Hand-over after the visit to the training-cabinet maker

The customer sells teaching cabinets to technical colleges and laboratories from a catalogue. He wants a small six-axis industrial arm to stand on them, so that students learn on real industrial axes. He expects to take 1,500 a year.

**Work**
- Payload 2 kg, its centre of mass up to 50 mm ahead of the tool face and 50 mm off its axis.
- Reach 504 mm, from shoulder axis to wrist centre.
- Waist at least 200°/s, shoulder 130°/s. Repeatability ±0.05 mm.
- Waist turns 200° to either side, forearm roll 180°.
- A pointer tool comes with it and must make the last axis's turn visible.

**Room and mass**
- Under 22 kg.
- Base within 200 mm width and 400 mm depth, plugs and first cable bend included.
- From the upper arm outward, it passes between rack posts 170 mm apart.

**Classroom**
- Dry rooms, IP30. No cable or hose along the outside of the arm.
- Every metal link that holds wires is earthed.
- The arm must not drop when power fails.
- It still knows its position after eight weeks with the machine cables unplugged.

**Fits to**
- Cabinet top: four M8 threads on a 135 mm square; two 6 mm pins, 146 mm apart, 52 mm ahead of the square's centre.
- Tools to ISO 9409-1-31.5-4-M5.
- His controller: six 200 V servo amplifiers, cables with a 32-pole and a 40-pole plug.
- Four air lines, 4 mm tube at base and forearm, 40 Nl/min each at 6 bar; four inputs and four outputs for the gripper.

**Cost:** works cost under €5,000 without controller.

**Our side:** we are a light-metal works. Our mills cut from one side per clamping, and we can't heat treat aluminium ourselves.

---

**What 2 kg asks of each axis**

1. *Worst case.* The arm is stretched level, with elbow and wrist bent just enough to bring the offsets into line. The load's centre then lies 230 + √(270² + 50²) + √(120² + 50²) = 635 mm out and asks 2 × 9.81 × 0.635 = 12.5 N·m of the shoulder. I estimate the links at 4.9, 2.6, 2.1 and 0.8 kg, at 110, 230, 390 and 520 mm; they add 23.3 N·m.

2. *Drives.* Rated torque is the lesser of the reducer's rating and what the motor delivers after losses.

| Axis | Static need, N·m | Motor, total ratio | Rated / peak, N·m | Top speed |
|---|---|---|---|---|
| Waist | none | 150 W, 150 | 31 / 82 | 225°/s |
| Shoulder | 35.8 | 100 W, 200 | 40 / 82 | 150°/s |
| Elbow | 13.5 | 100 W, 125 | 24 / 54 | 275°/s |
| Roll | 2.7 | 100 W, 83.3 | 10 / 34 | 412°/s |
| Pitch | 2.7 | 30 W, 77.7 | 4.8 / 11 | 450°/s |
| Flange | 1.0 | 30 W, 50 | 3 / 8.3 | 720°/s |

The shoulder needs a size 20 reducer, because a size 17 is rated at 24 N·m. Its motor turns at 150 × 200 / 6 = 5,000 rpm, within its 6,000.

**Precision from a belt that stretches**

3. *Belt first, strain wave reducer last.* If the 40-tooth shoulder pulley (radius 19.1 mm) lags by 0.1 mm, the 100:1 reducer leaves 0.1 / 19.1 / 100 × 635 = 0.03 mm at the load. With the belt after the reducer it would be 3.3 mm. Hollow motors on the joint axes would save the belts, but each joint would need a special motor. Catalogue motors serve the cost aim.

**Passing a 170 mm gap with 100 mm motors**

4. *Motors inside the upper arm.* A braked 100 W motor is 100 mm long. In line with the shoulder reducer it would reach at least 147 mm from the centre plane, and the arm would be 223 mm wide. Both the shoulder and the elbow motor therefore lie across a box between the arm's two cheeks, and belts run to the joints. The arm is 150 mm wide.

5. *Elbow motor low.* It sits 131 mm above the shoulder axis. At the elbow, 230 mm up, its 0.72 kg would add 0.7 N·m to a shoulder with only 4.2 N·m in hand.

6. *A fork at both joints.* The reducer's crossed rollers carry one side and a 50 × 65 × 7 mm bearing the other. A one-sided arm would save the second cheek, but the harness would have no protected way past the joints. Six M6 screws hold the shoulder output; by friction I expect 147 N·m, to be tested, against the 82 N·m peak.

**No cable outside, and more than one turn**

7. *Hollow reducers at waist and roll.* The harness runs through steel tubes of 19 and 17 mm bore, 0.5 mm clear of the spinning shafts. At shoulder and elbow it passes through the support bearings, over acetal liners.

8. *Coils take the twist.* The waist has 510 mm of loose harness: 240° / 0.51 m = 471° a metre. Roll has only 310 mm: 200° / 0.31 m = 645° a metre. I take 3 mm air hoses to bear 660°. At equal surface strain, 4 mm hoses would bear 660 × 3/4 = 495°, so 3 mm hoses run inside and the ports take 4 mm tube.

9. *A dragged stop.* A fixed stop can't allow 480° of travel. A pin under the turntable pushes a loose dog along a curved track until, at 245°, the dog meets the track's end. At full speed the stretched arm holds ½ × 1.55 kg·m² × (3.93 rad/s)² = 12 J. A polyurethane buffer between two steel shoes takes it in about 13 mm, with an estimated 1.9 kN. The spinning rotor and reducer input add to this, and a motor still under power up to 82 × 13 / 53.5 = 20 J over those 13 mm; before release the buffer must be recalculated with them.

**A wrist without wires**

10. *Both wrist motors stay in the forearm.* A 68 mm motor, a 21.5 mm reducer and a 9 mm flange in line ahead of the pitch axis would put the tool face at least 98 mm from the pitch axis instead of 70 mm, and its wires would have to bend through the joint. A belt to a cross shaft and a pair of mitre gears drive the flange instead. Pitching then turns the flange by one fiftieth, which the controller must correct.

11. *Pointer.* It stands 102 mm off the flange axis, so its tip travels when the last axis turns. On the axis it would show nothing.

**Power off**

12. *Brakes* sit in the shoulder, elbow and pitch motors. At roll, I estimate 0.27 N·m of seal and grease drag at the reducer's input, against 2.7 / 50 = 0.05 N·m from the load.

13. *Position.* Two lithium cells on a board in the base feed the encoders. Their returns meet in a splice inside the base, so the circuit stays closed with the machine cables off.

**Eight large pieces at 1,500 a year**

14. *Gravity die castings in A356.* Milled from solid, the base alone would start as a 178 × 244 × 138 mm block of 16 kg. Pressure die casting can't use the sand cores that form the hollow links. Walls are about 5 mm, draft is 1.5°, and machined faces mostly carry 1 to 1.5 mm of stock. The castings go out for T6 treatment before milling.

**Making**
- Castings: milled one side at a time; slanted and deep threads tapped in jigs.
- Turntable, input housings, ring pulleys: turned 6061.
- Shafts, pitch hub, sleeves, tool flange, spigot and pointer: turned C45; shafts ground.
- Fork cheek and tool plate: laser-cut 6061, then bored and drilled. Roll motor bracket and air manifold: milled 6061.
- Other plates and the cable brackets: laser-cut steel. One motor plate fits four axes.
- Stop dog shoes: laser-cut wear steel. Guide tubes: drawn stainless tube with turned ends.
- Five covers: moulded ABS with 2.5 mm walls. Two liners: moulded acetal.
- Bought: motors, housed reducers, belts, stock pulleys, mitre gears, bearings, seals, connectors.

**Assembly**
1. Build the waist drive on its housing and lower it into the base. Add stop dog, turntable and shoulder.
2. Build the upper arm with both drives on the bench. Screw it to the shoulder through the support bearing's empty seat.
3. Join the elbow the same way. Fit the bearings, then the arm cheek and its liners.
4. Screw on the forearm through six holes in its front wall. Fit the manifold and hand socket.
5. Draw the harness through; fit and plug in the wrist motors.
6. Insert the wrist, close the fork, fit the wrist belts.
7. Fit battery lid, bottom plate, covers and tool.

*Service:* motors slide 1.5 mm either way to tension their belts. Pins through both links set the first five axes, two dots the sixth.

**Check against the brief**
- Payload 2 kg: met on rated torque at every axis but the shoulder. There a braked flange motor leaves only 3.2 of 40 N·m, which rests on estimated link masses; the links must be weighed. Rated torque also supposes good cooling, so the motors' heat inside the closed links must be measured under full load.
- Reach: met, 230 + √(270² + 50²) = 504.6 mm.
- Speed: met, waist 225°/s, shoulder 150°/s.
- Repeatability: to be tested.
- Waist and roll range: met, 240° and 200° to either side.
- Pointer: met.
- Mass: met, 19.4 kg with tool and cable plugs.
- Base: met, 178 mm wide, 339 mm deep with plugs and cable bend.
- Rack gap: met, 150 mm, with the pointer tool turned in line with the arm.
- No outside cables: met for the arm itself; a gripper's own lines run from the forearm's ports past the wrist.
- IP30: to be tested with the probe.
- Earthing: met; connector plate, base, shoulder, upper arm, elbow and forearm each have a bond.
- Holding without power: not met at the flange with an off-centre load; the other axes are to be tested.
- Eight weeks' position: to be tested.
- Cabinet, tool and gripper signals: met; four M8 screws on a 135 mm square, two 6 mm pin holes 146 mm apart and 52 mm ahead, four M5 on the flange's 31.5 mm circle, four inputs and four outputs.
- Controller: 200 V motors and sockets of 32 and 40 poles match it. The customer must still tell us the plugs' make and pin order and his amplifiers' encoder protocol.
- Air: to be tested; I expect 50 Nl/min a line.
- Cost: not costed. Die castings, catalogue drives and the shared motor plate serve it; whether it stays under €5,000 has to be worked out from suppliers' prices and our own shop costs before release.

**Trade-offs, open tests, and two faults I don't accept**
- The roll harness works close to its twist limit, at 645° of an assumed 660° a metre, and is renewed at overhaul. Its twist life is open until tested; if it falls short, the range must shrink to the 180° asked, which is 180° / 0.31 m = 581° a metre, or the coil must grow. Only the controller limits that axis; it has no mechanical stop. An overrun could tear the forearm's earth core while 200 V still feeds the wrist motors, so before release roll needs a dragged stop like the waist's; its place between elbow and forearm has to be worked out.
- The harness bends tightly at shoulder and elbow, so its flex life needs a test before release.
- The flange has no brake; an off-centre load may turn it when power fails. Before release its motor must become a braked one; room in the forearm and poles in the full 32-pole plug have to be found, and if it weighs as much as the pitch motor, its extra 0.24 kg, 430 mm out, cuts the shoulder's margin from 4.2 to 3.2 N·m. The model still lacks both this brake and the roll stop.
- Flange at 720°/s uses all 6,000 rpm. Pitching at full speed can ask 75 rpm more, so the controller must limit the pair.
- The size 11 reducers' dimensions must be confirmed with the supplier before the wrist's die is cut.

design.py (build123d, millimetres) builds the pieces and their assembly, and ends with product, the parts list, where each made piece names the folder of its shop programs. Its other words: bodies: what moves as one, the first standing still; joins: how the copies of a body hold; joints: a tree, each at 0 in the pose drawn; after: joints that move first; stops: copies that meet at the end of a range; couples: gears, screws, belts and cables; followers: pushed along until they touch; cables: drawn only; order: each copy with the way it comes from, and how far; show: about six seconds of the product at work; stands: false if it is held, hung or bolted down; mounted: what a wall, door or bench holds; pushed: stays until it is moved on; yearly: how many are made in a year; spec: the ratings, loads, sizes and flows of such a product; drives: what moves each axis; tools: tool points with their payload; harnesses: wires and cables with their ends, holds and runs, cut to length. Part 1 of 4:

FILE: design.py
"""Six-axis industrial arm: 2 kg payload, 504 mm reach, belts and strain wave reducers inside cast links."""

import math
from collections import namedtuple
from functools import cache

from build123d import *


# Base and shoulder are drawn about the foot, the other links about their own joints, with the upper arm upright and the forearm level:
# the arm reaches toward -x, the belts of the upper arm lie toward -y (near), its cables toward +y (far).
FRONT, REAR, NEAR, FAR, DOWN, UP = (-1, 0, 0), (1, 0, 0), (0, -1, 0), (0, 1, 0), (0, 0, -1), (0, 0, 1)

# ---------------------------------------------------------------- axes
SHOULDER_HEIGHT, ARM_LENGTH, ELBOW_OFFSET, FOREARM_LENGTH, WRIST_LENGTH = 295, 230, 50, 270, 70
POSE = {"waist": -3, "shoulder": 39.5, "elbow": 85, "roll": 0, "pitch": 55.5, "flange": 38}
LIMITS = {"waist": (-240, 240), "shoulder": (-120, 120), "elbow": (0, 160), "roll": (-200, 200), "pitch": (-120, 120), "flange": (-360, 360)}

# ---------------------------------------------------------------- shop sizes
DRAFT = 1.5  # degrees, dies and moulds
STOCK = 1.5  # left on cast faces that are machined
PRINT = 20  # length of a core print
WALL = 5  # castings
COVER_WALL = 2.5
COVER_HOLE = 3.6  # ISO 273 coarse for M3: it takes up the scatter of the shrinkage
SLIP, PRESS = 0.06, 0.04  # taken off a pilot; added to a pressed seat
RING_GRIP, FIT = 0.004, 0.02  # k5 under a bearing's inner ring; over or under size where a ring or dowel slides or is pressed
PITCH = {2: 0.4, 2.5: 0.45, 3: 0.5, 4: 0.7, 5: 0.8, 6: 1, 8: 1.25}
CLEARANCE = {2.5: 2.9, 3: 3.4, 4: 4.5, 5: 5.5, 6: 6.6, 8: 9}
ORIGIN_PIN = 4  # an axis is at its origin when this pin passes the reamed holes of both links

# ---------------------------------------------------------------- base
FOOT, FOOT_HEIGHT, FOOT_BOLTS, FOOT_RELIEF = 160, 15, 135, 4
FOOT_GRIP = FOOT_HEIGHT + 1.6  # with the washer; the rest of each foot screw is in the table and is not drawn
FOOT_DOWEL, FOOT_DOWEL_AT = 6, (-52, 73)  # two blind H7 holes set the robot back on the pins of its table
DRUM_R, DRUM_BORE_R, BAND_R, BAND_Z, BASE_TOP = 78, 72, 89, 116, 138
BOX_HALF, BOX_REAR, BOX_TOP = 52, 155, 125
BEAM_X, BEAM_UNDER = 62, 26  # the first cable clip and the earth screw hang under it, facing the open bottom
BATTERY_AT, BOARD_SIZE, BOARD_HOLES = (120, 64), (46, 78), (38, 70)
LID_HOLES, BOARD_STANDOFF = (36, 90), 8
PANEL, TAPPED_PANEL = 2, 3  # sheet of the lids, and of the plates that carry sockets
HOUSING_PILOT, HOUSING_BOLTS, HOUSING_TOP = 146, 162, 172
WAIST_SEAT = 156
TABLE_R, TABLE_Z, TABLE_TOP = 60, 173, 183
# The waist turns more than once round: a pin under the turntable drags a dog to the end of its track. The dog is a polyurethane
# buffer between two steel shoes, which takes the 12 J of an overrun at full speed in 13 mm, with 1.9 kN at the most
WAIST_STOP, STOP_R, STOP_PIN, STOP_PIN_TURN, STOP_FLOOR = 245, 53.5, 6, 30, 167.5
TRACK_WIDTH, TRACK_DEPTH, DOG_WIDTH, DOG_HEIGHT, DOG_SWING = 8, 10, 7.5, 15, 80
DOG_BUFFER_WIDTH, DOG_BUFFER_HEIGHT, DOG_BUFFER_SWING = 6.5, 13, 60  # it fills two thirds of its room, so that it can swell

# ---------------------------------------------------------------- shoulder and upper arm
SHOULDER_FLANGE_R, SHOULDER_FLANGE_TOP = 59, 191
HEAD_R, HEAD_NEAR, LINK_FAR, COLUMN_REAR = 46, -16, 43, 35
ARM_FACE, ARM_SEAM, ARM_INNER, ARM_RING_END = -74, -64, -47, HEAD_NEAR - 2
ARM_FLOOR, ARM_PAD = -52, -56
CHEEK_INNER, CHEEK_SEAM, CHEEK_FACE = 45, 57, 67
CHEEK_FLOOR, CHEEK_CROWN = 49.5, 76  # the cable cover is raised in its middle, where the harness bends out of the trunnions

# ---------------------------------------------------------------- elbow, forearm, wrist, tool
ELBOW_FRONT, ELBOW_REAR, ELBOW_NEAR, ELBOW_RIDGE, ELBOW_TOP, ELBOW_EAVES = -72.5, 69, -45, 12, 111, 98
ELBOW_BROW, ELBOW_LUG = 100, -57
ROLL_SEAT = -62.5
FOREARM_REAR, FOREARM_HALF_HEIGHT, FOREARM_SEAM, FOREARM_FACE, NOSE_R = -73.5, 44, 37, 50, 38
FOREARM_FRONT, FORK_NEAR, FORK_BOSS, FORK_FAR, FORK_CHEEK_REAR = -221, -31, -24, 32, -179
FOREARM_WALL, MANIFOLD_SEAT = -89.5, -26
AIR_X, AIR_PITCH, HAND_SOCKET_X = -95, 12, -112
BARREL_R, DISC_R, WRIST_NOSE_R, WRIST_NEAR, WRIST_FAR = 26, 35, 29.5, -23, 31
PITCH_SEAT, FLANGE_SEAT = 25, -55
FLANGE_D, FLANGE_T, FLANGE_BOLTS, FLANGE_RECESS = 40, 9, 31.5, 20  # ISO 9409-1-31.5-4-M5
TOOL_WIDTH, TOOL_REACH, TOOL_T, POINTER_AT, POINTER_D = 72, 116, 6, 102, 8

# ---------------------------------------------------------------- drives
Hollow = namedtuple("Hollow", "flange thick bolts body depth rise end bore shaft face face_bolts count hub hub_bolts tube guard")
HOLLOW_20 = Hollow(95, 8, 84, 74, 25.5, 19, 31.5, 21, 26, 62, 46, 8, 34, 27.5, 20, 12)
HOLLOW_17 = Hollow(80, 7, 74, 64, 28.5, 20, 35.5, 19, 24, 54, 40, 6, 32, 25.5, 18, 21)
Cup = namedtuple("Cup", "flange start thick bolts screw body length teeth width race face step face_bolts face_screw count bore shaft hub")
CUP_20 = Cup(93, 0, 10, 82, 5, 72, 38, 51, 8, 58, 45, 2.5, 32, 6, 6, 16, 8, 4)
CUP_17 = Cup(79, 0, 10, 71, 4, 63, 37, 43, 8, 50, 38, 2.5, 27, 5, 6, 16, 8, 4)
CUP_11 = Cup(58, 15.5, 3, 50, 3, 42, 21.5, 28, 5, 35, 34, 1, 29, 2.5, 4, 14, 5, 3)  # the short, light series of size 11 units
CUP_11_PITCH = CUP_11._replace(count=6)
CUP_DOWELS, DOWEL_OUT, CAM_GAP = 27, 5, 0.5  # the circle of an output's dowel holes; a dowel's length in it; a wave generator lies this far in its cup
Motor = namedtuple("Motor", "square length stack pilot bolts screw shaft mouth out brake ears plate")
MOTOR_150 = Motor(40, 81, 46, 30, 46, 4, 8, -40, -1, False, 27, 3)
MOTOR_100 = Motor(40, 68, 36, 30, 46, 4, 8, -52, 1, False, 27, 5)
MOTOR_100_BRAKE = Motor(40, 100, 36, 30, 46, 4, 8, -60, -1, True, 27, 3)
MOTOR_30_BRAKE = Motor(40, 72, 14, 30, 46, 4, 8, -28, -1, True, 27, 3)
MOTOR_30 = Motor(25, 68, 32, 20, 28, 3, 5, -52, 1, False, 20, 2)
TERMINAL_WIDTH, TERMINALS = 25, {"motor": -8, "brake": -1, "encoder": 7.5}  # the sockets across a motor's terminal block
BELT_PITCH, BELT_WIDTH, BELT_LAND, BELT_BACK = 3, 6, 0.38, 0.8
GROOVE_R, GROOVE_DEPTH, TIP_R, FLANK_ANGLE = 0.95, 1.25, 0.3, 15  # HTD 3M
PULLEY_BOSS, PULLEY_LENGTH, PULLEY_MID, PULLEY_GAP = 1.5, 10.5, 6, 4
PLAIN_LENGTH, PLAIN_MID = 9.5, 5  # a driven pulley has no flanges, so that the belt slides on from the side
RING_PULLEY_LENGTH, RING_PULLEY_MID = 8, 4.5
SLOT_TRAVEL = 3  # a motor slides this far to tighten its belt
Belt = namedtuple("Belt", "driven driver teeth")
BELTS = {"waist": Belt(42, 28, 65), "shoulder": Belt(40, 20, 90), "elbow": Belt(30, 24, 97),
         "roll": Belt(40, 24, 57), "pitch": Belt(20, 26, 100), "flange": Belt(20, 20, 70)}
Bearing = namedtuple("Bearing", "bore outside width ring")
B625, B685, B688, B698 = Bearing(5, 16, 5, 8.5), Bearing(5, 11, 5, 6.9), Bearing(8, 16, 5, 10.6), Bearing(8, 19, 6, 11.5)
B6804, B6810 = Bearing(20, 32, 7, 23.8), Bearing(50, 65, 7, 55)
Seal = namedtuple("Seal", "bore outside width")
ARM_SEAL, WRIST_SEAL = Seal(10, 20, 4), Seal(7, 11, 2)
CARTRIDGE, WRIST_CARTRIDGE, CAM_SPACER = 14, 19, 14  # the depths of the input housings; between a wave generator and its tail bearing
Shaft = namedtuple("Shaft", "d collar_d screw top journal collar second seat")  # the lengths follow one another from the top down
ARM_SHAFT = Shaft(8, ARM_SEAL.bore, 3, PLAIN_LENGTH, B698.width, CARTRIDGE + CAM_GAP - B698.width, 0, CUP_20.width + CUP_20.hub + CAM_SPACER + B688.width)
PITCH_SHAFT = Shaft(5, WRIST_SEAL.bore, 2, PLAIN_LENGTH, B625.width, WRIST_CARTRIDGE - B625.width - B685.width, B685.width, CUP_11.width + CUP_11.hub)
FLANGE_SHAFT = PITCH_SHAFT._replace(top=11)
CROSS_SHAFT = FLANGE_SHAFT._replace(screw=0, seat=PLAIN_LENGTH)
FLAT, KEYED = 0.5, 8  # the 5 mm shafts have flats of this depth, the 8 mm shafts have keys
KEY, KEY_LENGTH, KEY_SUNK, KEY_ROOM = 3, 8, 1.8, 1.4  # DIN 6885 A; 3 wide, as servo motors and stock pulleys have it on 8 mm
MITRE_MODULE, MITRE_TEETH, MITRE_BACK = 0.8, 20, 18
CLIP_BORES, CLIP_BAND, CLIP_REACH = {"Cable clip": 12, "Small cable clip": 10}, 0.7, 12.5  # each squeezes its bundle
BRACKET_LEG, BRACKET_HEIGHT, BRACKET_WIDTH, BRACKET_HOLES = 8, 26, 14, (20, 30)
TIE_HEIGHTS, TIE_NOTCH, TIE_NOTCH_DEPTH = (10, 20), 6, 2.5


# ================================================================ geometry shared by the pieces
def seat(point, way=UP, turn=0):
    """A place with its z along way, turned about it."""
    return Plane(point, x_dir=(0, 1, 0) if way[0] else (1, 0, 0), z_dir=way).location * Rot(0, 0, turn)


def point(place, x=0, y=0, z=0):
    return [round(v, 4) for v in (place * Pos(x, y, z)).position]


def heading(place, way=UP):
    return [round(v, 6) for v in (place * Pos(*way)).position - place.position]


def bolt_circle(centre, way, diameter, count, start=0):
    return [point(seat(centre, way, start + 360 * k / count), diameter / 2) for k in range(count)]


def on_x(x, spots):
    return [(x, y, z) for y, z in spots]


def on_y(y, spots):
    return [(x, y, z) for x, z in spots]


def on_z(z, spots):
    return [(x, y, z) for x, y in spots]


def both(*spots):
    """Each spot, and its mirror image in the first axis."""
    return [(u, side * v) for u, v in spots for side in (-1, 1)]


def square(width, height, centre=(0, 0)):
    return [(centre[0] + i * width / 2, centre[1] + j * height / 2) for i in (-1, 1) for j in (-1, 1)]


def corners(*points):
    """An outline is a counter-clockwise list of circles (u, v, radius; negative where hollow) joined by tangents.
    This gives the circles of a polygon with rounded corners."""
    circles = []
    for before, (u, v, r), after in zip(points[-1:] + points, points, points[1:] + points[:1]):
        a, b = Vector(v - before[1], before[0] - u).normalized(), Vector(after[1] - v, u - after[0]).normalized()
        r = math.copysign(r, a.cross(b).Z)
        centre = Vector(u, v) - (a + b) * (r / (1 + a.dot(b)))
        circles.append((centre.X, centre.Y, r))
    return circles


def oblong(u0, u1, v0, v1, r):
    return corners((u0, v0, r), (u1, v0, r), (u1, v1, r), (u0, v1, r))


def profile(outline, inset=0):
    """The sketch of an outline, set in by inset."""
    with BuildSketch() as sketch:
        if len(outline) == 1:
            with Locations(outline[0][:2]):
                Circle(outline[0][2] - inset)
        else:
            normals = [math.atan2(b[1] - a[1], b[0] - a[0]) - math.acos((a[2] - b[2]) / math.dist(a[:2], b[:2]))
                       for a, b in zip(outline, outline[1:] + outline[:1])]
            arcs = []
            for (u, v, r), a, b in zip(outline, normals[-1:] + normals, normals):
                swing = (b - a) % math.tau if r > 0 else -((a - b) % math.tau)
                radius = math.copysign(max(abs(r) - inset * math.copysign(1, r), min(abs(r), 1)), r)
                shift = (r - inset - radius) / math.cos(swing / 2) if abs(radius) == 1 else 0
                u, v = u + shift * math.cos(a + swing / 2), v + shift * math.sin(a + swing / 2)
                arcs.append([(u + radius * math.cos(a + k * swing), v + radius * math.sin(a + k * swing)) for k in (0, 0.5, 1)])
            with BuildLine():
                for arc, following in zip(arcs, arcs[1:] + arcs[:1]):
                    ThreePointArc(*arc)
                    Line(arc[2], following[0])
            make_face()
    return sketch.sketch


def across(axis, level):
    return {"x": Plane.YZ.offset(level), "y": Plane.XZ.offset(-level), "z": Plane.XY.offset(level)}[axis]


def lean(length):
    """What the draft takes off over a length."""
    return abs(length) * math.tan(math.radians(DRAFT))


def prism(outline, start, end, axis="y", inset=0, mode=Mode.ADD):
    """Feature: an outline extruded from start to end."""
    way = {"x": REAR, "y": FAR, "z": UP}[axis]
    extrude(across(axis, start) * profile(outline, inset), amount=end - start, dir=way, mode=mode)


def drafted(outline, start, end, axis="y", inset=0, edge=0, mode=Mode.ADD):
    """Feature: an outline drawn from start to end with draft, its last edge rounded."""
    ends = [across(axis, start) * profile(outline, inset), across(axis, end) * profile(outline, inset + lean(end - start))]
    with BuildPart() as body:
        loft(ends, ruled=True)
        if edge:
            along = {"x": Axis.X, "y": Axis.Y, "z": Axis.Z}[axis]
            fillet(body.faces().sort_by(along)[-1 if end > start else 0].edges(), edge)
    add(body.part, mode=mode)


def revolved(section, place=Location(), arc=360, mode=Mode.ADD):
    """Feature: a section of (radius, height), or (radius, height, blend), revolved about the z of a place."""
    with BuildSketch(Plane(place * Plane.XZ.location)) as sketch:
        with BuildLine():
            Polyline(*[corner[:2] for corner in section], close=True)
        make_face()
        for r, z, blend in [corner for corner in section if len(corner) == 3]:
            fillet(sketch.vertices().sort_by_distance((r, z))[0], blend)
    revolve(sketch.sketch, Axis(place.position, Plane(place).z_dir), arc, mode=mode)


def rod(diameter, start, end, places=(Location(),), mode=Mode.ADD):
    """Feature: a cylinder from start to end along the z of each place."""
    with Locations(*[place * Pos(0, 0, (start + end) / 2) for place in places]):
        Cylinder(diameter / 2, abs(end - start), mode=mode)


def block(x0, x1, y0, y1, z0, z1, mode=Mode.ADD):
    with Locations(((x0 + x1) / 2, (y0 + y1) / 2, (z0 + z1) / 2)):
        Box(abs(x1 - x0), abs(y1 - y0), abs(z1 - z0), mode=mode)


# Machined features. way: the side from which the tool comes; at: the middles of their mouths; lead: the chamfer there.
Facing = namedtuple("Facing", "name way level outline stock", defaults=(None, 5))
Bore = namedtuple("Bore", "name way at d depth lead fit", defaults=(0, False))
Spigot = namedtuple("Spigot", "name way at d depth around lead", defaults=(0.5,))
Drilled = namedtuple("Drilled", "name way at d depth")
Reamed = namedtuple("Reamed", "name way at d depth")
Tapped = namedtuple("Tapped", "name way at d depth")
Slot = namedtuple("Slot", "name way at d depth")  # at: the ends of its middle line, or three points of its arc
Teeth = namedtuple("Teeth", "name way at count depth")


def axis_of(way):
    return "xyz"[[abs(v) for v in way].index(1)]


def pilot_hole(cut):
    """Diameter and depth of the drill that goes before a tap or a reamer."""
    return (cut.d - PITCH[cut.d], cut.depth + 2 * PITCH[cut.d]) if isinstance(cut, Tapped) else (round(cut.d - 0.2, 1), cut.depth + 1)


def cut_section(cut):
    """The section (radius, height) of a round machined feature, from its mouth down."""
    r, lead = cut.d / 2, getattr(cut, "lead", 0)
    if isinstance(cut, Spigot):
        return [(r, -cut.depth), (r, -lead), (r - lead, 0), (cut.around / 2, 0), (cut.around / 2, -cut.depth)]
    mouth = [(r + lead, 0), (r, -lead)] if lead else [(r, 0)]
    if isinstance(cut, (Tapped, Reamed)):
        d, depth = pilot_hole(cut)
        return [(0, 0), *mouth, (r, -cut.depth), (d / 2, -cut.depth), (d / 2, -depth), (0, -depth)]
    return [(0, 0), *mouth, (r, -cut.depth), (0, -cut.depth)]


def cut_bodies(cut):
    """What one machined feature takes away."""
    with BuildPart() as body:
        if isinstance(cut, Facing):
            prism(cut.outline or oblong(-400, 400, -400, 400, 2), cut.level, cut.level + sum(cut.way) * cut.stock, axis_of(cut.way))
            return [body.part]
        if isinstance(cut, Slot):
            mouth = Plane(seat(cut.at[0], cut.way))
            with BuildSketch(mouth):
                with BuildLine() as middle:
                    (Line if len(cut.at) == 2 else ThreePointArc)(*[mouth.to_local_coords(Vector(at)) for at in cut.at])
                SlotArc(middle.edge(), cut.d)
            extrude(amount=-cut.depth)
            return [body.part]
        if isinstance(cut, Teeth):
            with BuildSketch():
                Circle(pitch_radius(cut.count))
                add(profile(tooth_outline(cut.count)), mode=Mode.SUBTRACT)
            extrude(amount=-cut.depth)
        else:
            revolved(cut_section(cut))
    return [seat(at, cut.way) * body.part for at in cut.at]


def machine(cuts):
    """Features: the faces, then the bores, then the holes of the piece that is being built."""
    for kinds in (Facing, (Bore, Spigot), (Slot, Teeth), (Drilled, Reamed, Tapped)):
        if bodies := [body for cut in cuts if isinstance(cut, kinds) for body in cut_bodies(cut)]:
            add(bodies, mode=Mode.SUBTRACT)


def pitch_radius(teeth):
    return teeth * BELT_PITCH / math.tau


def groove_circle(teeth):
    """The radius on which the middles of a pulley's groove bottoms and tip radii lie."""
    return pitch_radius(teeth) - BELT_LAND - GROOVE_DEPTH + GROOVE_R


def tooth_outline(teeth):
    """Round bottoms, flanks that open outward, and rounded tips."""
    r = groove_circle(teeth)
    aside = (GROOVE_R + TIP_R) / math.cos(math.radians(FLANK_ANGLE)) / r
    angles = [(math.tau * k / teeth + side * aside, TIP_R if side else -GROOVE_R) for k in range(teeth) for side in (-1, 0, 1)]
    return [(r * math.cos(angle), r * math.sin(angle), radius) for angle, radius in angles]


def output_dowels(unit, centre, way, count=1):
    """The places for dowels between the screws of a reducer's output. A link is centred by its pilot, and clocked by one dowel."""
    return bolt_circle(centre, way, CUP_DOWELS, count, 90) if isinstance(unit, Cup) else bolt_circle(centre, way, unit.face_bolts, count, 360 / unit.count)


def belt_span(belt):
    """The distance between a belt's pulleys, and the slant of its runs."""
    large, small, span = pitch_radius(belt.driven), pitch_radius(belt.driver), belt.teeth
    for _ in range(20):
        slant = math.asin((large - small) / span)
        span = (belt.teeth * BELT_PITCH - math.pi * (large + small) - 2 * slant * (large - small)) / (2 * math.cos(slant))
    return span, slant


def belt_rise(joint, aside):
    return math.sqrt(belt_span(BELTS[joint])[0] ** 2 - aside ** 2)


# The belts' lengths place the motors
SHOULDER_MOTOR_X, ELBOW_MOTOR_X, ROLL_MOTOR_Y = 9, 36, 19
MOTOR_BACK = PULLEY_GAP + PULLEY_MID + RING_PULLEY_MID  # from the end of a hollow input shaft to its motor's face
WAIST_MOTOR = (-belt_rise("waist", 0), 0, WAIST_SEAT - HOLLOW_20.end - MOTOR_BACK)
SHOULDER_MOTOR = (SHOULDER_MOTOR_X, ARM_PAD, belt_rise("shoulder", SHOULDER_MOTOR_X))
ELBOW_MOTOR = (ELBOW_MOTOR_X, ARM_PAD, ARM_LENGTH - belt_rise("elbow", ELBOW_MOTOR_X))
ROLL_MOTOR = (ROLL_SEAT + HOLLOW_17.end + MOTOR_BACK, ROLL_MOTOR_Y, ELBOW_OFFSET + belt_rise("roll", ROLL_MOTOR_Y))
PITCH_MOTOR = (belt_rise("pitch", 0) - FOREARM_LENGTH, FORK_FAR, 0)
FLANGE_MOTOR = (belt_rise("flange", 0) - FOREARM_LENGTH, -FORK_FAR, 0)

# ================================================================ base
FOOT_HOLES, FOOT_EDGE = square(FOOT_BOLTS, FOOT_BOLTS), 1 - FOOT / 2
BOTTOM_SCREWS = both((-73, 27), (27, 73), (144, 41))
PANEL_SCREWS = [(y, z) for z, y in both((24, 44), (97, 44))]
LID_SCREWS = square(*LID_HOLES, BATTERY_AT)
BOX_SCREWS = [(107, 111), (107, 72), (117, 44), (143, 44)]  # close the threads for options
BASE_CLIP, EARTH_SCREW = (BEAM_X, 28), (BEAM_X, -24)
BOX_SIDE = corners((60, 1, 2), (BOX_REAR + 3, 1, 6), (BOX_REAR + 3, 108, 8), (126, BOX_TOP, 12), (60, BOX_TOP, 2))
BOTTOM_RELIEF = corners((-100, -16, 9), (-16, -100, 9), (16, -100, 9), (62, -54, 4), (175, -54, 9),
                        (175, 54, 9), (62, 54, 4), (16, 100, 9), (-16, 100, 9), (-100, 16, 9))
BASE_CUTS = [
    Facing("Mounting face", DOWN, 0),
    Facing("Relief for the bottom plate", DOWN, FOOT_RELIEF, BOTTOM_RELIEF, FOOT_RELIEF),
    Drilled("Foot screws", DOWN, on_z(0, FOOT_HOLES), CLEARANCE[8], FOOT_HEIGHT + 3),
    Reamed("Locating holes", DOWN, on_z(0, both(FOOT_DOWEL_AT)), FOOT_DOWEL, 10),
    Facing("Reference edge", DOWN, FOOT_HEIGHT + 4, oblong(FOOT_EDGE - 19, FOOT_EDGE, -FOOT / 2 - 6, FOOT / 2 + 6, 9), FOOT_HEIGHT + 4),
    Tapped("Bottom plate", DOWN, on_z(FOOT_RELIEF, BOTTOM_SCREWS), 3, 7),
    Facing("Top face", UP, BASE_TOP),
    Bore("Pilot of the waist housing", UP, [(0, 0, BASE_TOP)], HOUSING_PILOT, 6, 0.5),
    Tapped("Waist housing", UP, bolt_circle((0, 0, BASE_TOP), UP, HOUSING_BOLTS, 8), 5, 12),
    Facing("Connector face", REAR, BOX_REAR),
    Tapped("Connector plate", REAR, on_x(BOX_REAR, PANEL_SCREWS), 3, 7),
    *[Facing("Bolt seat", way, way[1] * 58, oblong(x - 18, x + 18, FOOT_HEIGHT, FOOT_HEIGHT + 10.5, 5.1), 23)
      for way in (NEAR, FAR) for x in (-FOOT_BOLTS / 2 - 4, FOOT_BOLTS / 2 + 4)],
    Tapped("Option threads", NEAR, on_y(-BOX_HALF, BOX_SCREWS), 3, 7),
    Tapped("Battery lid", FAR, on_y(BOX_HALF, LID_SCREWS), 3, 7),
    Tapped("Clip and earth", DOWN, on_z(BEAM_UNDER, [(BEAM_X, BASE_CLIP[1] - CLIP_REACH), EARTH_SCREW]), 4, 10),
]


@cache
def base_skin():
    half = FOOT / 2
    with BuildPart() as skin:
        prism(corners((-half, -half, 10), (half, -half, 10), (half + 2, 0, 50), (half, half, 10), (-half, half, 10), (-half - 2, 0, 50)), -4, 20, "z")
        with BuildSketch(Plane.YZ):  # the foot thins from the parting outward
            Polygon((0, -3), (half + 1, -0.9), (half + 1, FOOT_HEIGHT + 0.9), (0, FOOT_HEIGHT + 3),
                    (-half - 1, FOOT_HEIGHT + 0.9), (-half - 1, -0.9), align=None)
        extrude(amount=FOOT, both=True, mode=Mode.INTERSECT)
        revolved([(0, 5), (DRUM_R, 5), (DRUM_R, BAND_Z - 4, 3), (BAND_R, BAND_Z, 1), (BAND_R, BASE_TOP + 1), (0, BASE_TOP + 10)])
        swell = [(70, 26), (DRUM_R - 1, 26), (BAND_R - 1, 45, 68), (BAND_R - 1, BAND_Z + 2), (70, BAND_Z + 2)]
        revolved(swell, Rot(0, 0, -62), arc=124)
        for side in (-1, 1):
            drafted([(66, 7, 6), *BOX_SIDE[1:4], (66, BOX_TOP - 6, 6)], 0, side * BOX_HALF, edge=3)
    return skin.part


@cache
def base_core():
    # The hollow of drum and box, with its core prints
    inner = BOX_HALF - WALL
    with BuildPart() as core:
        rod(2 * DRUM_BORE_R, -PRINT, BASE_TOP + PRINT)
        prism(corners((40, -PRINT, 3), (BOX_REAR - WALL, -PRINT, 3), (BOX_REAR - WALL, 105, 4), (124, 119, 8), (40, 119, 3)), -inner, inner)
        prism(oblong(-40, 40, 16, 92, 5), BOX_REAR - 10, BOX_REAR + PRINT, "x")
        x, z = BATTERY_AT
        prism(oblong(x - BOARD_SIZE[0] / 2, x + BOARD_SIZE[0] / 2, z - BOARD_SIZE[1] / 2, z + BOARD_SIZE[1] / 2, 2), 40, BOX_HALF + PRINT, inset=-1.5)
        prism(oblong(BEAM_X - 8, BEAM_X + 8, BEAM_UNDER, BEAM_UNDER + 8, 2), -70, 70, mode=Mode.SUBTRACT)  # beam
        for x, y in BOTTOM_SCREWS[-2:]:
            prism(oblong(x - 5, x + 15, y - 5 - 10 * (y < 0), y + 5 + 10 * (y > 0), 5), -10, FOOT_HEIGHT, "z", mode=Mode.SUBTRACT)
    return core.part


def make_base():
    with BuildPart() as base:
        add(base_skin())
        add(base_core(), mode=Mode.SUBTRACT)
        machine(BASE_CUTS)
    return base.part


WAIST_POSTS = both((WAIST_MOTOR[0], MOTOR_150.ears))
POST_END, PILOT_END, HOUSING_SEATS = WAIST_MOTOR[2] + MOTOR_150.plate, BASE_TOP - 4, 142.5
STOP_PIN_AT, WAIST_ORIGIN = (point(Rot(0, 0, turn), STOP_R)[:2] for turn in (STOP_PIN_TURN, 45))
DOG_TRAVEL = WAIST_STOP - 180 + DOG_SWING / 2 + math.degrees((STOP_PIN + DOG_WIDTH) / 2 / STOP_R)
TRACK_END = DOG_TRAVEL + DOG_SWING / 2 - math.degrees((TRACK_WIDTH - DOG_WIDTH) / 2 / STOP_R)
TRACK = [point(Rot(0, 0, STOP_PIN_TURN + 180 + side * TRACK_END), STOP_R, 0, STOP_FLOOR) for side in (-1, 0, 1)]
WAIST_HOUSING_CUTS = [
    Facing("Top face", UP, HOUSING_TOP),
    Bore("Room for the stop pin", UP, [(0, 0, HOUSING_TOP)], 2 * STOP_R + TRACK_WIDTH + 0.4, HOUSING_TOP - STOP_FLOOR),
    Bore("Room for the reducer's flange", UP, [(0, 0, STOP_FLOOR)], HOLLOW_20.flange + 0.6, STOP_FLOOR - WAIST_SEAT, 0.3),
    Slot("Track of the stop dog", UP, TRACK, TRACK_WIDTH, TRACK_DEPTH),
    Reamed("Origin", UP, on_z(STOP_FLOOR, [WAIST_ORIGIN]), ORIGIN_PIN, 6),
    Bore("Reducer seat", UP, [(0, 0, WAIST_SEAT)], HOLLOW_20.body, 16, 0.5, True),
    Tapped("Reducer", UP, bolt_circle((0, 0, WAIST_SEAT), UP, HOLLOW_20.bolts, 12), 3, 7),
    Bore("Screw heads", UP, bolt_circle((0, 0, HOUSING_SEATS + 7), UP, HOUSING_BOLTS, 8), 11, 7),
    Drilled("Screws into the base", UP, bolt_circle((0, 0, HOUSING_SEATS), UP, HOUSING_BOLTS, 8), CLEARANCE[5], 8),
    Facing("Motor posts", DOWN, POST_END),
    Tapped("Motor plate", DOWN, on_z(POST_END, WAIST_POSTS), 4, 8.5),
    Spigot("Pilot and joint face", DOWN, [(0, 0, PILOT_END)], HOUSING_PILOT - 0.1, BASE_TOP - PILOT_END, 2 * BAND_R + 6),
]


@cache
def waist_housing_casting():
    with BuildPart() as casting:
        revolved([(35, 142), (44, 142, 3), (47, 145, 3), (64, 145, 4), (67, PILOT_END), (74, PILOT_END), (74.5, BASE_TOP - STOCK),
                  (BAND_R, BASE_TOP - STOCK), (BAND_R - 0.3, 147.3, 2.5), (67.2, 149.7, 3), (66, 163, 5), (60.8, 168, 3),
                  (TABLE_R, HOUSING_TOP + STOCK), (47, HOUSING_TOP + STOCK), (46, WAIST_SEAT + STOCK), (35.7, WAIST_SEAT + STOCK)])
        for x, y in WAIST_POSTS:
            drafted([(x, y, 7)], 146, POST_END - STOCK, "z")
    return casting.part


def make_waist_housing():
    with BuildPart() as housing:
        add(waist_housing_casting())
        machine(WAIST_HOUSING_CUTS)
    return housing.part


def make_stop_dog():
    """One shoe: its round nose meets the pin or the track's end, its flat heel the buffer."""
    swing = (DOG_SWING - DOG_BUFFER_SWING) / 2
    with BuildPart() as shoe:
        with BuildSketch():
            with BuildLine():
                inner, outer = (CenterArc((0, 0), STOP_R + side * DOG_WIDTH / 2, 0, swing) for side in (-1, 1))
                add([inner, outer])
                TangentArc(outer @ 1, inner @ 1, tangent=outer % 1)
                Line(inner @ 0, outer @ 0)
            make_face()
        extrude(amount=DOG_HEIGHT, dir=UP)
    return shoe.part


def make_dog_buffer():
    """A cut length of bar, bent as it lies in the track."""
    inner, outer = STOP_R - DOG_BUFFER_WIDTH / 2, STOP_R + DOG_BUFFER_WIDTH / 2
    with BuildPart() as buffer:
        revolved([(inner, 0), (outer, 0), (outer, DOG_BUFFER_HEIGHT), (inner, DOG_BUFFER_HEIGHT)], Rot(0, 0, -DOG_BUFFER_SWING / 2), DOG_BUFFER_SWING)
    return buffer.part


WAIST_OUTPUT = WAIST_SEAT + HOLLOW_20.rise
SHOULDER_SCREWS, SHOULDER_DOWELS = square(34, 99), [(-52, 0), (0, 52)]
RIM_SCREW = Rot(0, 0, 159) * seat((TABLE_R, 0, TABLE_Z + 4.5), REAR)
TUBE_HEAD, TUBE_HEAD_LENGTH, TUBE_NECK, TUBE_NECK_LENGTH = 29, 4, 25, 2.8  # a guide tube's collar is trapped against the reducer's output
TURNTABLE = [(HOLLOW_20.face / 2 + 0.5, TABLE_Z), (TABLE_R - 0.5, TABLE_Z), (TABLE_R, TABLE_Z + 0.5), (TABLE_R, TABLE_TOP - 1), (TABLE_R - 1, TABLE_TOP),
             (TUBE_NECK / 2 + 0.5, TABLE_TOP), (TUBE_NECK / 2, TABLE_TOP - 0.5),
             (TUBE_NECK / 2, WAIST_OUTPUT + TUBE_HEAD_LENGTH), (TUBE_HEAD / 2, WAIST_OUTPUT + TUBE_HEAD_LENGTH),
             (TUBE_HEAD / 2, WAIST_OUTPUT + 0.5), (TUBE_HEAD / 2 + 0.5, WAIST_OUTPUT), (HOLLOW_20.face / 2, WAIST_OUTPUT), (HOLLOW_20.face / 2, TABLE_Z + 0.5)]
TURNTABLE_CUTS = [
    Bore("Screw heads", UP, bolt_circle((0, 0, TABLE_TOP), UP, HOLLOW_20.face_bolts, 8, 22.5), 8, 4.5),
    Drilled("Screws into the reducer", UP, bolt_circle((0, 0, TABLE_TOP - 4.5), UP, HOLLOW_20.face_bolts, 8, 22.5), CLEARANCE[4], 4),
    Tapped("Shoulder", UP, on_z(TABLE_TOP, SHOULDER_SCREWS), 6, 12),
    Reamed("Dowels", UP, on_z(TABLE_TOP, SHOULDER_DOWELS), 5 - FIT, 6),
    Reamed("Output dowel", UP, output_dowels(HOLLOW_20, (0, 0, TABLE_TOP), UP), 4 - FIT, TABLE_TOP - WAIST_OUTPUT + 0.5),
    Reamed("Stop pin", UP, on_z(TABLE_TOP, [STOP_PIN_AT]), STOP_PIN - FIT, TABLE_TOP - TABLE_Z + 0.5),
    Reamed("Origin", UP, on_z(TABLE_TOP, [WAIST_ORIGIN]), ORIGIN_PIN, TABLE_TOP - TABLE_Z + 0.5),
    Tapped("Cable bracket", UP, [(-x, 0, TABLE_TOP) for x in BRACKET_HOLES], 3, 5),
    Facing("Room for the upper arm", UP, TABLE_TOP - 4, oblong(55, 72, -34, 34, 7), 4),  # at its rear buffer
    Tapped("Option thread", tuple(heading(RIM_SCREW)), [point(RIM_SCREW)], 4, 7),
]


def make_turntable():
    with BuildPart() as table:
        revolved(TURNTABLE)
        machine(TURNTABLE_CUTS)
    return table.part


# ================================================================ shoulder
SHOULDER_OUTPUT, SHOULDER_WEB = ARM_INNER + CUP_20.length, -2.5
BUFFER_D, BUFFER_HEIGHT, BUFFER_EYE = 16, 8, 2
SHOULDER_BUFFERS = {FRONT: (-41, -29, 244), REAR: (31.5, -21, 230)}  # they face the upper arm's bridge a degree past the range
LUG_SCREW, SHOULDER_OPTIONS = (-52, 37), {FRONT: (-HEAD_R, -5, 198), NEAR: (13, -30, 225)}
CHEEK_ORIGIN = (-15, -38)  # from the shoulder's and the elbow's axis, with the upper arm upright and the forearm level
HAND_HOLE, HAND_HOLE_D, TURRET_EARTH_AT = (0, 37, 217), 30, (8, -15, 217)  # the way in to the cable tie and the earth screw
SHOULDER_SIDE = [(6 - HEAD_R, 190, 6), (COLUMN_REAR - 6, 190, 6), (COLUMN_REAR + 30, 255, -30), (0, SHOULDER_HEIGHT, HEAD_R)]
SHOULDER_CUTS = [
    Facing("Far face", FAR, LINK_FAR, oblong(-60, 60, 235, 355, 10)),
    Bore("Support bearing", FAR, [(0, LINK_FAR, SHOULDER_HEIGHT)], B6810.outside - FIT, B6810.width, 0.5, True),
    Bore("Seat of the output screws", FAR, [(0, SHOULDER_WEB + 2, SHOULDER_HEIGHT)], 46, 2),
    Reamed("Output dowel", FAR, output_dowels(CUP_20, (0, SHOULDER_WEB, SHOULDER_HEIGHT), FAR), 4 - FIT, SHOULDER_WEB - SHOULDER_OUTPUT + 0.5),
    Reamed("Origin", FAR, [(CHEEK_ORIGIN[0], LINK_FAR, SHOULDER_HEIGHT + CHEEK_ORIGIN[1])], ORIGIN_PIN, 5),
    *[Facing("Screw seats", way, way[1] * 41, oblong(-34, 34, SHOULDER_FLANGE_TOP, SHOULDER_FLANGE_TOP + 15, 7.2), 19) for way in (FAR, NEAR)],
    Bore("Seat of the blanking plug", FAR, on_y(HAND_HOLE[1] + 5, [HAND_HOLE[::2]]), HAND_HOLE_D + 9, 5),
    Bore("Hand hole", FAR, [HAND_HOLE], HAND_HOLE_D, 8, 0.5),
    Tapped("Earth", FAR, [TURRET_EARTH_AT], 4, 8.5),
    Bore("Room for the reducer", NEAR, [(0, HEAD_NEAR, SHOULDER_HEIGHT)], CUP_20.body + 2, SHOULDER_OUTPUT - 2 - HEAD_NEAR, 0.5),
    Bore("Pilot of the output", NEAR, [(0, SHOULDER_OUTPUT - 2, SHOULDER_HEIGHT)], CUP_20.face, 2, 0.4, True),
    Drilled("Output screws", NEAR, bolt_circle((0, SHOULDER_OUTPUT, SHOULDER_HEIGHT), NEAR, CUP_20.face_bolts, 6), CLEARANCE[6], 8),
    Facing("Foot", DOWN, TABLE_TOP),
    Drilled("Screws into the turntable", DOWN, on_z(TABLE_TOP, SHOULDER_SCREWS), CLEARANCE[6], 10),
    Reamed("Dowels", DOWN, on_z(TABLE_TOP, SHOULDER_DOWELS), 5 + FIT, 11),
    Drilled("Way for the waist's origin pin", DOWN, on_z(TABLE_TOP, [WAIST_ORIGIN]), ORIGIN_PIN + 0.8, 11),
    Tapped("Lug screw", DOWN, on_z(TABLE_TOP, [LUG_SCREW]), 5, 10),
    *[Bore("Buffer seat", way, [point(seat(at, way), z=5)], BUFFER_D + 3, 5) for way, at in SHOULDER_BUFFERS.items()],
    *[Tapped("Buffer", way, [at], 4, 7) for way, at in SHOULDER_BUFFERS.items()],
    *[Tapped("Option thread", way, [at], 4, 7) for way, at in SHOULDER_OPTIONS.items()],
]


@cache
def shoulder_skin():
    with BuildPart() as skin:
        drafted(SHOULDER_SIDE, 0, LINK_FAR + 1, edge=4)
        prism(corners((28, 170, 2), (60, 170, 2), (60, 285, 2), (28, 205, 20)), -60, 60, "x", mode=Mode.SUBTRACT)  # the head leans out
        drafted([(*HAND_HOLE[::2], HAND_HOLE_D / 2 + 4)], 20, HAND_HOLE[1] + 1)
        drafted(SHOULDER_SIDE, 0, HEAD_NEAR, edge=3)
        drafted(corners((-HEAD_R, 184, 6), (COLUMN_REAR, 184, 6), (COLUMN_REAR, 240, 8), (-26, 240, 4), (-HEAD_R, 220, 4)), 0, -30, edge=2)
        gusset = corners((-HEAD_R, 184, 6), (18, 184, 4), (-33.5, 252.5, 6), (-42.5, 252.5, 3), (-HEAD_R, 222, 20))  # carries the buffer
        drafted(gusset, 0, -38, edge=1.5)
        revolved([(0, TABLE_TOP - 4.5), (SHOULDER_FLANGE_R, TABLE_TOP - 1), (SHOULDER_FLANGE_R, SHOULDER_FLANGE_TOP - 2.5, 2),
                  (SHOULDER_FLANGE_R - 4, SHOULDER_FLANGE_TOP + 1.3, 3), (0, SHOULDER_FLANGE_TOP + 6)])
        for x, y in SHOULDER_SCREWS:  # pads under the washers
            revolved([(0, 0), (6.4, 0), (6.4, 5.5), (0, 6.5)], Pos(x, y, SHOULDER_FLANGE_TOP - 5))
        prism(corners((-58, 0, 1), (-30, 0, 1), (-30, 43, 1), (-57, 43, 6)), TABLE_TOP - 1, SHOULDER_FLANGE_TOP - 2, "z")  # lug
        for side in (-50, 50):  # clears the upper arm
            drafted(corners((53, 170, 2), (70, 170, 2), (70, 200, 2), (36, 200, 2), (53, 184, 2)), side, 0, inset=-lean(side), mode=Mode.SUBTRACT)
    return skin.part


@cache
def shoulder_core():
    # The cable way from the turntable to the support bearing
    low = TABLE_TOP - PRINT
    with BuildPart() as core:
        prism([(10 - HEAD_R, low, 10), (COLUMN_REAR - 10, low, 10), *SHOULDER_SIDE[2:]], -30, 40, inset=WALL + 0.5)
        front_view = corners((-23, low, 3), (22, low, 3), (22, 207, 20), (33, 235, 20), (33, 345, 3), (-1.5, 345, 3), (-1.5, 250, 10), (-23, 224, 8))
        prism(front_view, -60, 60, "x", mode=Mode.INTERSECT)
        rod(B6810.outside - 6, 25, LINK_FAR + PRINT, [seat((0, 0, SHOULDER_HEIGHT), FAR)])
        rod(HAND_HOLE_D - 2 * STOCK, -22, PRINT, [seat(HAND_HOLE, FAR)])
        rod(11, -15, 0, [seat(TURRET_EARTH_AT, FAR)], Mode.SUBTRACT)
        revolved([(0, -11), (5, -11), (13, -3.5), (13, 0), (0, 0)], seat(SHOULDER_BUFFERS[REAR], REAR), mode=Mode.SUBTRACT)
    return core.part


def make_shoulder():
    with BuildPart() as shoulder:
        add(shoulder_skin())
        add(shoulder_core(), mode=Mode.SUBTRACT)
        machine(SHOULDER_CUTS)
    return shoulder.part


# ================================================================ upper arm
ARM_SIDE = [(0, 0, 58), (47, 158, 31), (0, ARM_LENGTH, 45), (-48, 160, -30)]
CHEEK_SIDE = [(0, 0, 52), *ARM_SIDE[1:]]
BRIDGE = corners((-34, 76.5, 6), (9, 51.5, 12), (58, 80, 8), (73, 160, 6), (-1, 160, 6))
ARM_JOINTS = {"shoulder": (0, CUP_20), "elbow": (ARM_LENGTH, CUP_17)}
ARM_COVER_SCREWS, STANDOFF_AT, ARM_LUG = [(-5, -51.5), (64, 96), (-22.3, 113), (-26, 100)], 33, (48, 257)
CHEEK_COVER_SCREWS = [(0, -45), (66.5, 124), (-22.5, 108), (0, 268)]
# The cheek has no dowels: its trunnions find their place in the two support bearings before its screws are tightened
BRIDGE_SCREWS, ARM_EARTH_AT = [(-23, 82), (51, 88), (64, 151), (6, 153)], (54, 102)
BUFFER_RIB = Pos(-5, ARM_INNER, 164.5) * Rot(0, -25, 0)  # its buffers meet the elbow's chin just past the range
BACK_RIB = Pos(21.2, ARM_INNER, 167) * Rot(0, 55, 0)  # its buffers meet the elbow's back just past the stretched arm
CHIN_BUFFERS, BACK_BUFFERS = ([rib * Rot(-DRAFT, 0, 0) * Pos(0, y - ARM_INNER, 0) for y in row]
                              for rib, row in ((BUFFER_RIB, (-12, 6)), (BACK_RIB, (-32, -14, 4))))
ARM_MOTOR_SCREWS = [(x + side * MOTOR_100_BRAKE.ears, z) for x, _, z in (SHOULDER_MOTOR, ELBOW_MOTOR) for side in (-1, 1)]
UPPER_ARM_CUTS = [
    Facing("Cover face", NEAR, ARM_SEAM),
    *[cut for z, unit in ARM_JOINTS.values() for cut in (
        Bore("Way for the input housing", NEAR, [(0, ARM_SEAM, z)], unit.flange + 1, ARM_FLOOR - ARM_SEAM),
        Bore("Pilot of the input housing", NEAR, [(0, ARM_FLOOR, z)], unit.flange, ARM_INNER + unit.thick - ARM_FLOOR, 0, True),
        Bore("Reducer seat", NEAR, [(0, ARM_INNER + unit.thick, z)], unit.body, 21, 0.5, True),
        Tapped("Reducer", NEAR, bolt_circle((0, ARM_INNER + unit.thick, z), NEAR, unit.bolts, 6), unit.screw, 11.5))],
    Bore("Motor pads", NEAR, on_y(ARM_PAD - 2, ARM_MOTOR_SCREWS), 13, 2),
    Tapped("Motor plates", NEAR, on_y(ARM_PAD, ARM_MOTOR_SCREWS), 4, 11),
    Tapped("Cover", NEAR, on_y(ARM_SEAM, ARM_COVER_SCREWS), 3, 7),
    Tapped("Lug screw", NEAR, on_y(ARM_INNER - 6, [ARM_LUG]), 4, 8),
    *[Tapped("Buffers", tuple(heading(row[0])), [point(place, z=0.5) for place in row], 4, 7.7) for row in (CHIN_BUFFERS, BACK_BUFFERS)],
    Facing("Joint face of the cheek", FAR, CHEEK_INNER),
    Tapped("Cheek", FAR, on_y(CHEEK_INNER, BRIDGE_SCREWS), 5, 10),
    Tapped("Earth", FAR, on_y(CHEEK_INNER, [ARM_EARTH_AT]), 4, 8.5),
]


@cache
def upper_arm_skin():
    rim = ARM_SEAM - STOCK
    with BuildPart() as skin:
        drafted(ARM_SIDE, ARM_INNER, rim)
        drafted([(*ARM_LUG, 6.5), (34, 249, 9)], ARM_INNER, ARM_INNER - 6, edge=1)
        drafted(ARM_SIDE, rim, ARM_FLOOR, inset=4.5, edge=2, mode=Mode.SUBTRACT)  # belt room
        for x, z in ARM_COVER_SCREWS:
            drafted([(x, z, 4.8)], ARM_FLOOR + 1, rim)
        for x, z in ARM_MOTOR_SCREWS:
            drafted([(x, z, 5)], ARM_FLOOR + 1, ARM_PAD - 1)
        revolved([(0, ARM_INNER), (54, ARM_INNER), (51, -35, 3), (46.5, -32, 3), (46, ARM_RING_END), (0, ARM_RING_END)], seat((0, 0, 0), FAR))
        drafted([(0, ARM_LENGTH, 44)], ARM_INNER, -22, edge=1.5)
        drafted(BRIDGE, ARM_INNER, CHEEK_INNER + STOCK)
        half = BUFFER_D / 2 + 1.5
        ribs = [(BUFFER_RIB, 0, -20), (BACK_RIB, 2 * half, 0), (BACK_RIB, -half - 3, 0), (BUFFER_RIB, half, -8), (BUFFER_RIB, half, 0), (BUFFER_RIB, -half, 0)]
        drafted(corners(*[(*point(rib, x, 0, z)[::2], 2) for rib, x, z in ribs]), ARM_INNER, CHIN_BUFFERS[-1].position.Y + half)
    return skin.part


@cache
def upper_arm_core():
    # The motors' room in the bridge, and both reducer bores
    with BuildPart() as core:
        prism(BRIDGE, ARM_INNER, CHEEK_INNER + PRINT, inset=WALL + 0.5)
        for x, z in [*BRIDGE_SCREWS, ARM_EARTH_AT]:
            prism([(x, z, 5.5)], 28, CHEEK_INNER + STOCK, mode=Mode.SUBTRACT)
        for x, _, z in (SHOULDER_MOTOR, ELBOW_MOTOR):
            prism(oblong(x - 21.5, x + 21.5, z - 23, z + 23, 4), ARM_SEAM - PRINT, ARM_INNER + 1)
        for z, unit in ARM_JOINTS.values():
            flange, body, step = unit.flange / 2 - STOCK, unit.body / 2 - STOCK, ARM_INNER + unit.thick - STOCK
            revolved([(0, ARM_SEAM - PRINT), (flange, ARM_SEAM - PRINT), (flange, step), (body, step), (body, 0), (0, 0)], seat((0, 0, z), FAR))
    return core.part


def make_upper_arm():
    with BuildPart() as arm:
        add(upper_arm_skin())
        add(upper_arm_core(), mode=Mode.SUBTRACT)
        machine(UPPER_ARM_CUTS)
    return arm.part


CHEEK_PARTING, TRUNNION_END, TRUNNION_BORE, TRUNNION_LEAD = CHEEK_INNER + 0.5, LINK_FAR - B6810.width + 0.5, 44, 2
LINER_FLANGE, LINER_WALL, LINER_PLAY, LINER_BARB, LINER_NOSE = 54, 1.8, 0.1, 0.4, 3.5
CHEEK_WINDOW = corners((-12, 67, 4), (42, 67, 4), (42, 96, 3), (60, 96, 4), (57.5, 153, 4), (15, 153, 2), (13, 146.5, 2), (0, 146.5, 4),
                       (-12, 112, 6))  # both motors come out through it
CHEEK_CLIPS = [(8, 59), (18, 165)]  # on pads as high as the seam
CHEEK_CLIP_SCREWS = [(x + CLIP_REACH, z) for x, z in CHEEK_CLIPS]
TRUNNIONS = [(0, 0), (0, ARM_LENGTH)]
ARM_CHEEK_CUTS = [
    Facing("Cover face", FAR, CHEEK_SEAM),
    Bore("Screw seats", FAR, on_y(CHEEK_FLOOR + 3, BRIDGE_SCREWS), 11, 3),
    Bore("Seats of the liners", FAR, on_y(CHEEK_FLOOR + 2, TRUNNIONS), LINER_FLANGE + 1, 2),
    Bore("Liners", FAR, on_y(CHEEK_FLOOR, TRUNNIONS), TRUNNION_BORE, CHEEK_FLOOR - TRUNNION_END + 0.5, TRUNNION_LEAD),
    Tapped("Cover", FAR, on_y(CHEEK_SEAM, CHEEK_COVER_SCREWS), 3, 7),
    Tapped("Clips", FAR, on_y(CHEEK_SEAM, CHEEK_CLIP_SCREWS), 4, 7),
    Facing("Trunnion ends", NEAR, TRUNNION_END),
    Facing("Joint face", NEAR, CHEEK_INNER, oblong(-45, 85, 42, 170, 9), 2),
    Spigot("Bearing seats", NEAR, on_y(TRUNNION_END, TRUNNIONS), B6810.bore - 2 * FIT, B6810.width, 84),  # the rings float: the reducers locate the links
    Drilled("Screws into the bridge", NEAR, on_y(CHEEK_INNER, BRIDGE_SCREWS), CLEARANCE[5], 6.5),
    Reamed("Origins", NEAR, [(x + CHEEK_ORIGIN[0], CHEEK_PARTING, z + CHEEK_ORIGIN[1]) for x, z in TRUNNIONS], ORIGIN_PIN, 6),
]

@cache
def arm_cheek_casting():
    rim = CHEEK_SEAM + STOCK
    with BuildPart() as casting:
        drafted(CHEEK_SIDE, CHEEK_PARTING, rim)
        drafted(CHEEK_SIDE, rim, CHEEK_FLOOR + 1, inset=4, edge=2, mode=Mode.SUBTRACT)  # cable room
        for x, z in CHEEK_COVER_SCREWS:
            drafted([(x, z, 4.8)], CHEEK_FLOOR, rim)
        for x, z in CHEEK_CLIPS:
            drafted([(x, z, 2.5), (x + CLIP_REACH, z, 4.8)], CHEEK_FLOOR, rim)
        drafted(BRIDGE, CHEEK_PARTING, CHEEK_INNER - 1, inset=2.5)
        r, end = TRUNNION_BORE / 2 - STOCK, TRUNNION_END - 1
        for x, z in TRUNNIONS:
            drafted([(x, z, B6810.ring / 2 - 0.5)], CHEEK_PARTING, end)
            revolved([(0, end), (r + 0.5, end), (r, CHEEK_PARTING), (r + 1.5, CHEEK_FLOOR + 1), (0, CHEEK_FLOOR + 1)], seat((x, 0, z), FAR), mode=Mode.SUBTRACT)
        for level in (CHEEK_PARTING - 6, CHEEK_PARTING + 6):
            drafted(CHEEK_WINDOW, level, CHEEK_PARTING, mode=Mode.SUBTRACT)
    return casting.part


def make_arm_cheek():
    with BuildPart() as cheek:
        add(arm_cheek_casting())
        machine(ARM_CHEEK_CUTS)
    return cheek.part


LINER_CATCH = TRUNNION_END - CHEEK_FLOOR - LINER_PLAY


def make_trunnion_liner():
    """The harness slides on it through a trunnion, behind whose end it snaps; z = 0 under its flange"""
    outer, barb, end = TRUNNION_BORE / 2 - LINER_PLAY, TRUNNION_BORE / 2 + LINER_BARB, LINER_CATCH - LINER_NOSE
    return turned([(outer - LINER_WALL - lean(end), end, LINER_WALL), (outer, end), (barb, LINER_CATCH), (outer, LINER_CATCH), (outer, -TRUNNION_LEAD),
                   (outer + TRUNNION_LEAD, 0), (LINER_FLANGE / 2, 0), (LINER_FLANGE / 2, LINER_WALL, 1), (outer - LINER_WALL, LINER_WALL, 5)])


# ================================================================ elbow
ELBOW_OUTPUT, ELBOW_WEB, ELBOW_CLIP_SEAT, ELBOW_POSTS = ARM_INNER + CUP_17.length, -3, 3.5, LINK_FAR - 10
ELBOW_SIDE = [(0, 0, 51), (58.5, 18, -7), (ELBOW_REAR - 12, 40, 12), (ELBOW_REAR - 20, 80, 20), (49, ELBOW_TOP - 8, 8),
              (-38, ELBOW_TOP - 8, 8), (-57, ELBOW_BROW + 6, -6), (ELBOW_FRONT + 3, ELBOW_BROW - 6, 6), (ELBOW_FRONT + 3, 7, 6)]
ELBOW_HATCH = corners((-52, 42, 4), (18, 42, 10), (62, -2, 2), (90, -2, 2), (90, 132, 2), (-52, 132, 2))
# The cover's screws go into ribs: two on the rear wall, and one in the corner of front wall and roof
RIB_R, RIB_X, RIB_HEIGHTS, RIB_SPREAD, BROW_RIB = 4, 61.5, (53, 78), 0.5, (-41, 94)
ELBOW_COVER_SCREWS = [BROW_RIB, *[(RIB_X, z) for z in RIB_HEIGHTS]]
LOW_RIB, HIGH_RIB = ([(RIB_X, z + side * RIB_SPREAD, -RIB_R) for side in (-1, 1)] for z in RIB_HEIGHTS)
ELBOW_ROOM = [*[(x, z, r - WALL) for x, z, r in ELBOW_SIDE[:3]], *LOW_RIB, (61, 62, 3), (61, 69, 3), *HIGH_RIB, (59, 86.5, 3), (49, ELBOW_TOP - 8, 3),
              (-33.5, ELBOW_TOP - 8, 3), (*BROW_RIB, -RIB_R), (-49, 86.5, 3), (-49, -11, 3)]
# The roll motor's bracket slides on a milled lug of the far wall, with its tongue in a groove
ROLL_LUG, ROLL_LUG_Y, ROLL_LUG_SEAT, ROLL_LUG_Z = (-11.5, 17), 18, 27, (31, 59)
GUIDE_X, GUIDE_START, GUIDE_WIDTH, GUIDE_DEPTH = 2.5, 45.5, 6, 3
ROLL_BRACKET_SCREWS = [(GUIDE_X + side * 9.5, 52) for side in (-1, 1)]
ELBOW_CLIP, ELBOW_CLIP_TILT, ELBOW_EARTH_AT = (-28, -4.5), -23, (0, 0)  # both screws are reached through the cheek's trunnion
ELBOW_CLIP_SCREW = point(Pos(*ELBOW_CLIP) * Rot(0, 0, ELBOW_CLIP_TILT), CLIP_REACH)[:2]
ROOF_SCREWS = [(-66, 14, ELBOW_BROW - 1.5), (-66, 29, ELBOW_BROW - 1.5), (32, 7.5, ELBOW_TOP - 1.3)]
ROLL_AXIS = (ROLL_SEAT, 0, ELBOW_OFFSET)
ROLL_ORIGIN = (32.5, -31)  # from the roll axis; the pin goes in from inside the forearm
ELBOW_CUTS = [
    Facing("Far face", FAR, LINK_FAR),
    Bore("Support bearing", FAR, [(0, LINK_FAR, 0)], B6810.outside - FIT, B6810.width, 0.5, True),
    Bore("Seats of the output screws", FAR, bolt_circle((0, ELBOW_WEB + 1, 0), FAR, CUP_17.face_bolts, 6), 11, 1),
    Reamed("Output dowel", FAR, output_dowels(CUP_17, (0, ELBOW_WEB + 1, 0), FAR), 4 - FIT, ELBOW_WEB - ELBOW_OUTPUT + 1.5),
    Reamed("Origin", FAR, on_y(LINK_FAR, [CHEEK_ORIGIN]), ORIGIN_PIN, 5),
    Facing("Seat of the motor bracket", FAR, ROLL_LUG_SEAT, oblong(-22, 28, 42.3, 62, 9), 2),
    Slot("Guide of the motor bracket", FAR, on_y(ROLL_LUG_SEAT, [(GUIDE_X, GUIDE_START), (GUIDE_X, ROLL_LUG_Z[1] + 1)]), GUIDE_WIDTH, GUIDE_DEPTH),
    Tapped("Cover", FAR, on_y(ELBOW_POSTS, ELBOW_COVER_SCREWS), 3, 7),
    Tapped("Motor bracket", FAR, on_y(ROLL_LUG_SEAT, ROLL_BRACKET_SCREWS), 4, 10.5),
    Tapped("Clip and earth", FAR, on_y(ELBOW_CLIP_SEAT, [ELBOW_CLIP_SCREW, ELBOW_EARTH_AT]), 4, 8.5),
    Bore("Room for the upper arm's boss", NEAR, [(0, ELBOW_NEAR, 0)], 91, 25),
    Bore("Pilot of the output", NEAR, [(0, ELBOW_OUTPUT - 2, 0)], CUP_17.face, 2, 0.4, True),
    Drilled("Output screws", NEAR, bolt_circle((0, ELBOW_OUTPUT, 0), NEAR, CUP_17.face_bolts, 6), CLEARANCE[5], 9),
    Facing("Front face", FRONT, ELBOW_FRONT),
    Bore("Room for the reducer's flange", FRONT, [(ELBOW_FRONT, 0, ELBOW_OFFSET)], HOLLOW_17.flange + 1, ROLL_SEAT - ELBOW_FRONT, 0.5),
    Bore("Reducer seat", FRONT, [ROLL_AXIS], HOLLOW_17.body, 12, 0.5, True),
    Tapped("Reducer", FRONT, bolt_circle(ROLL_AXIS, FRONT, HOLLOW_17.bolts, 12), 3, 6.5),
    Reamed("Roll origin", FRONT, [(ELBOW_FRONT, ROLL_ORIGIN[0], ELBOW_OFFSET + ROLL_ORIGIN[1])], ORIGIN_PIN, 6),
    *[Bore("Seat of an option screw", UP, [(x, y, z + 2)], 8, 2) for x, y, z in ROOF_SCREWS],
    *[Tapped("Option thread", UP, [at], 4, 7.2) for at in ROOF_SCREWS],
]


@cache
def elbow_skin():
    with BuildPart() as skin:
        drafted(ELBOW_SIDE, ELBOW_RIDGE, ELBOW_NEAR, edge=3)
        with BuildSketch(Plane.YZ):  # lean-to roof
            Polygon((ELBOW_NEAR - 1, ELBOW_EAVES - 2), (ELBOW_NEAR + 2, ELBOW_EAVES + 0.5), (ELBOW_RIDGE, ELBOW_TOP + 0.2), (ELBOW_NEAR - 1, ELBOW_TOP + 5), align=None)
        extrude(amount=100, both=True, mode=Mode.SUBTRACT)
        drafted(ELBOW_SIDE, ELBOW_RIDGE, LINK_FAR + 1, edge=4)
        drafted(oblong(ELBOW_FRONT + 1.5, -56, 22, 74, 4), ELBOW_NEAR + 2, ELBOW_NEAR - 4, edge=1.5)  # pad and lug
        drafted(oblong(ELBOW_FRONT + 2, -56.5, 36, 60, 4), ELBOW_NEAR + 2, ELBOW_LUG, edge=3)
    return skin.part
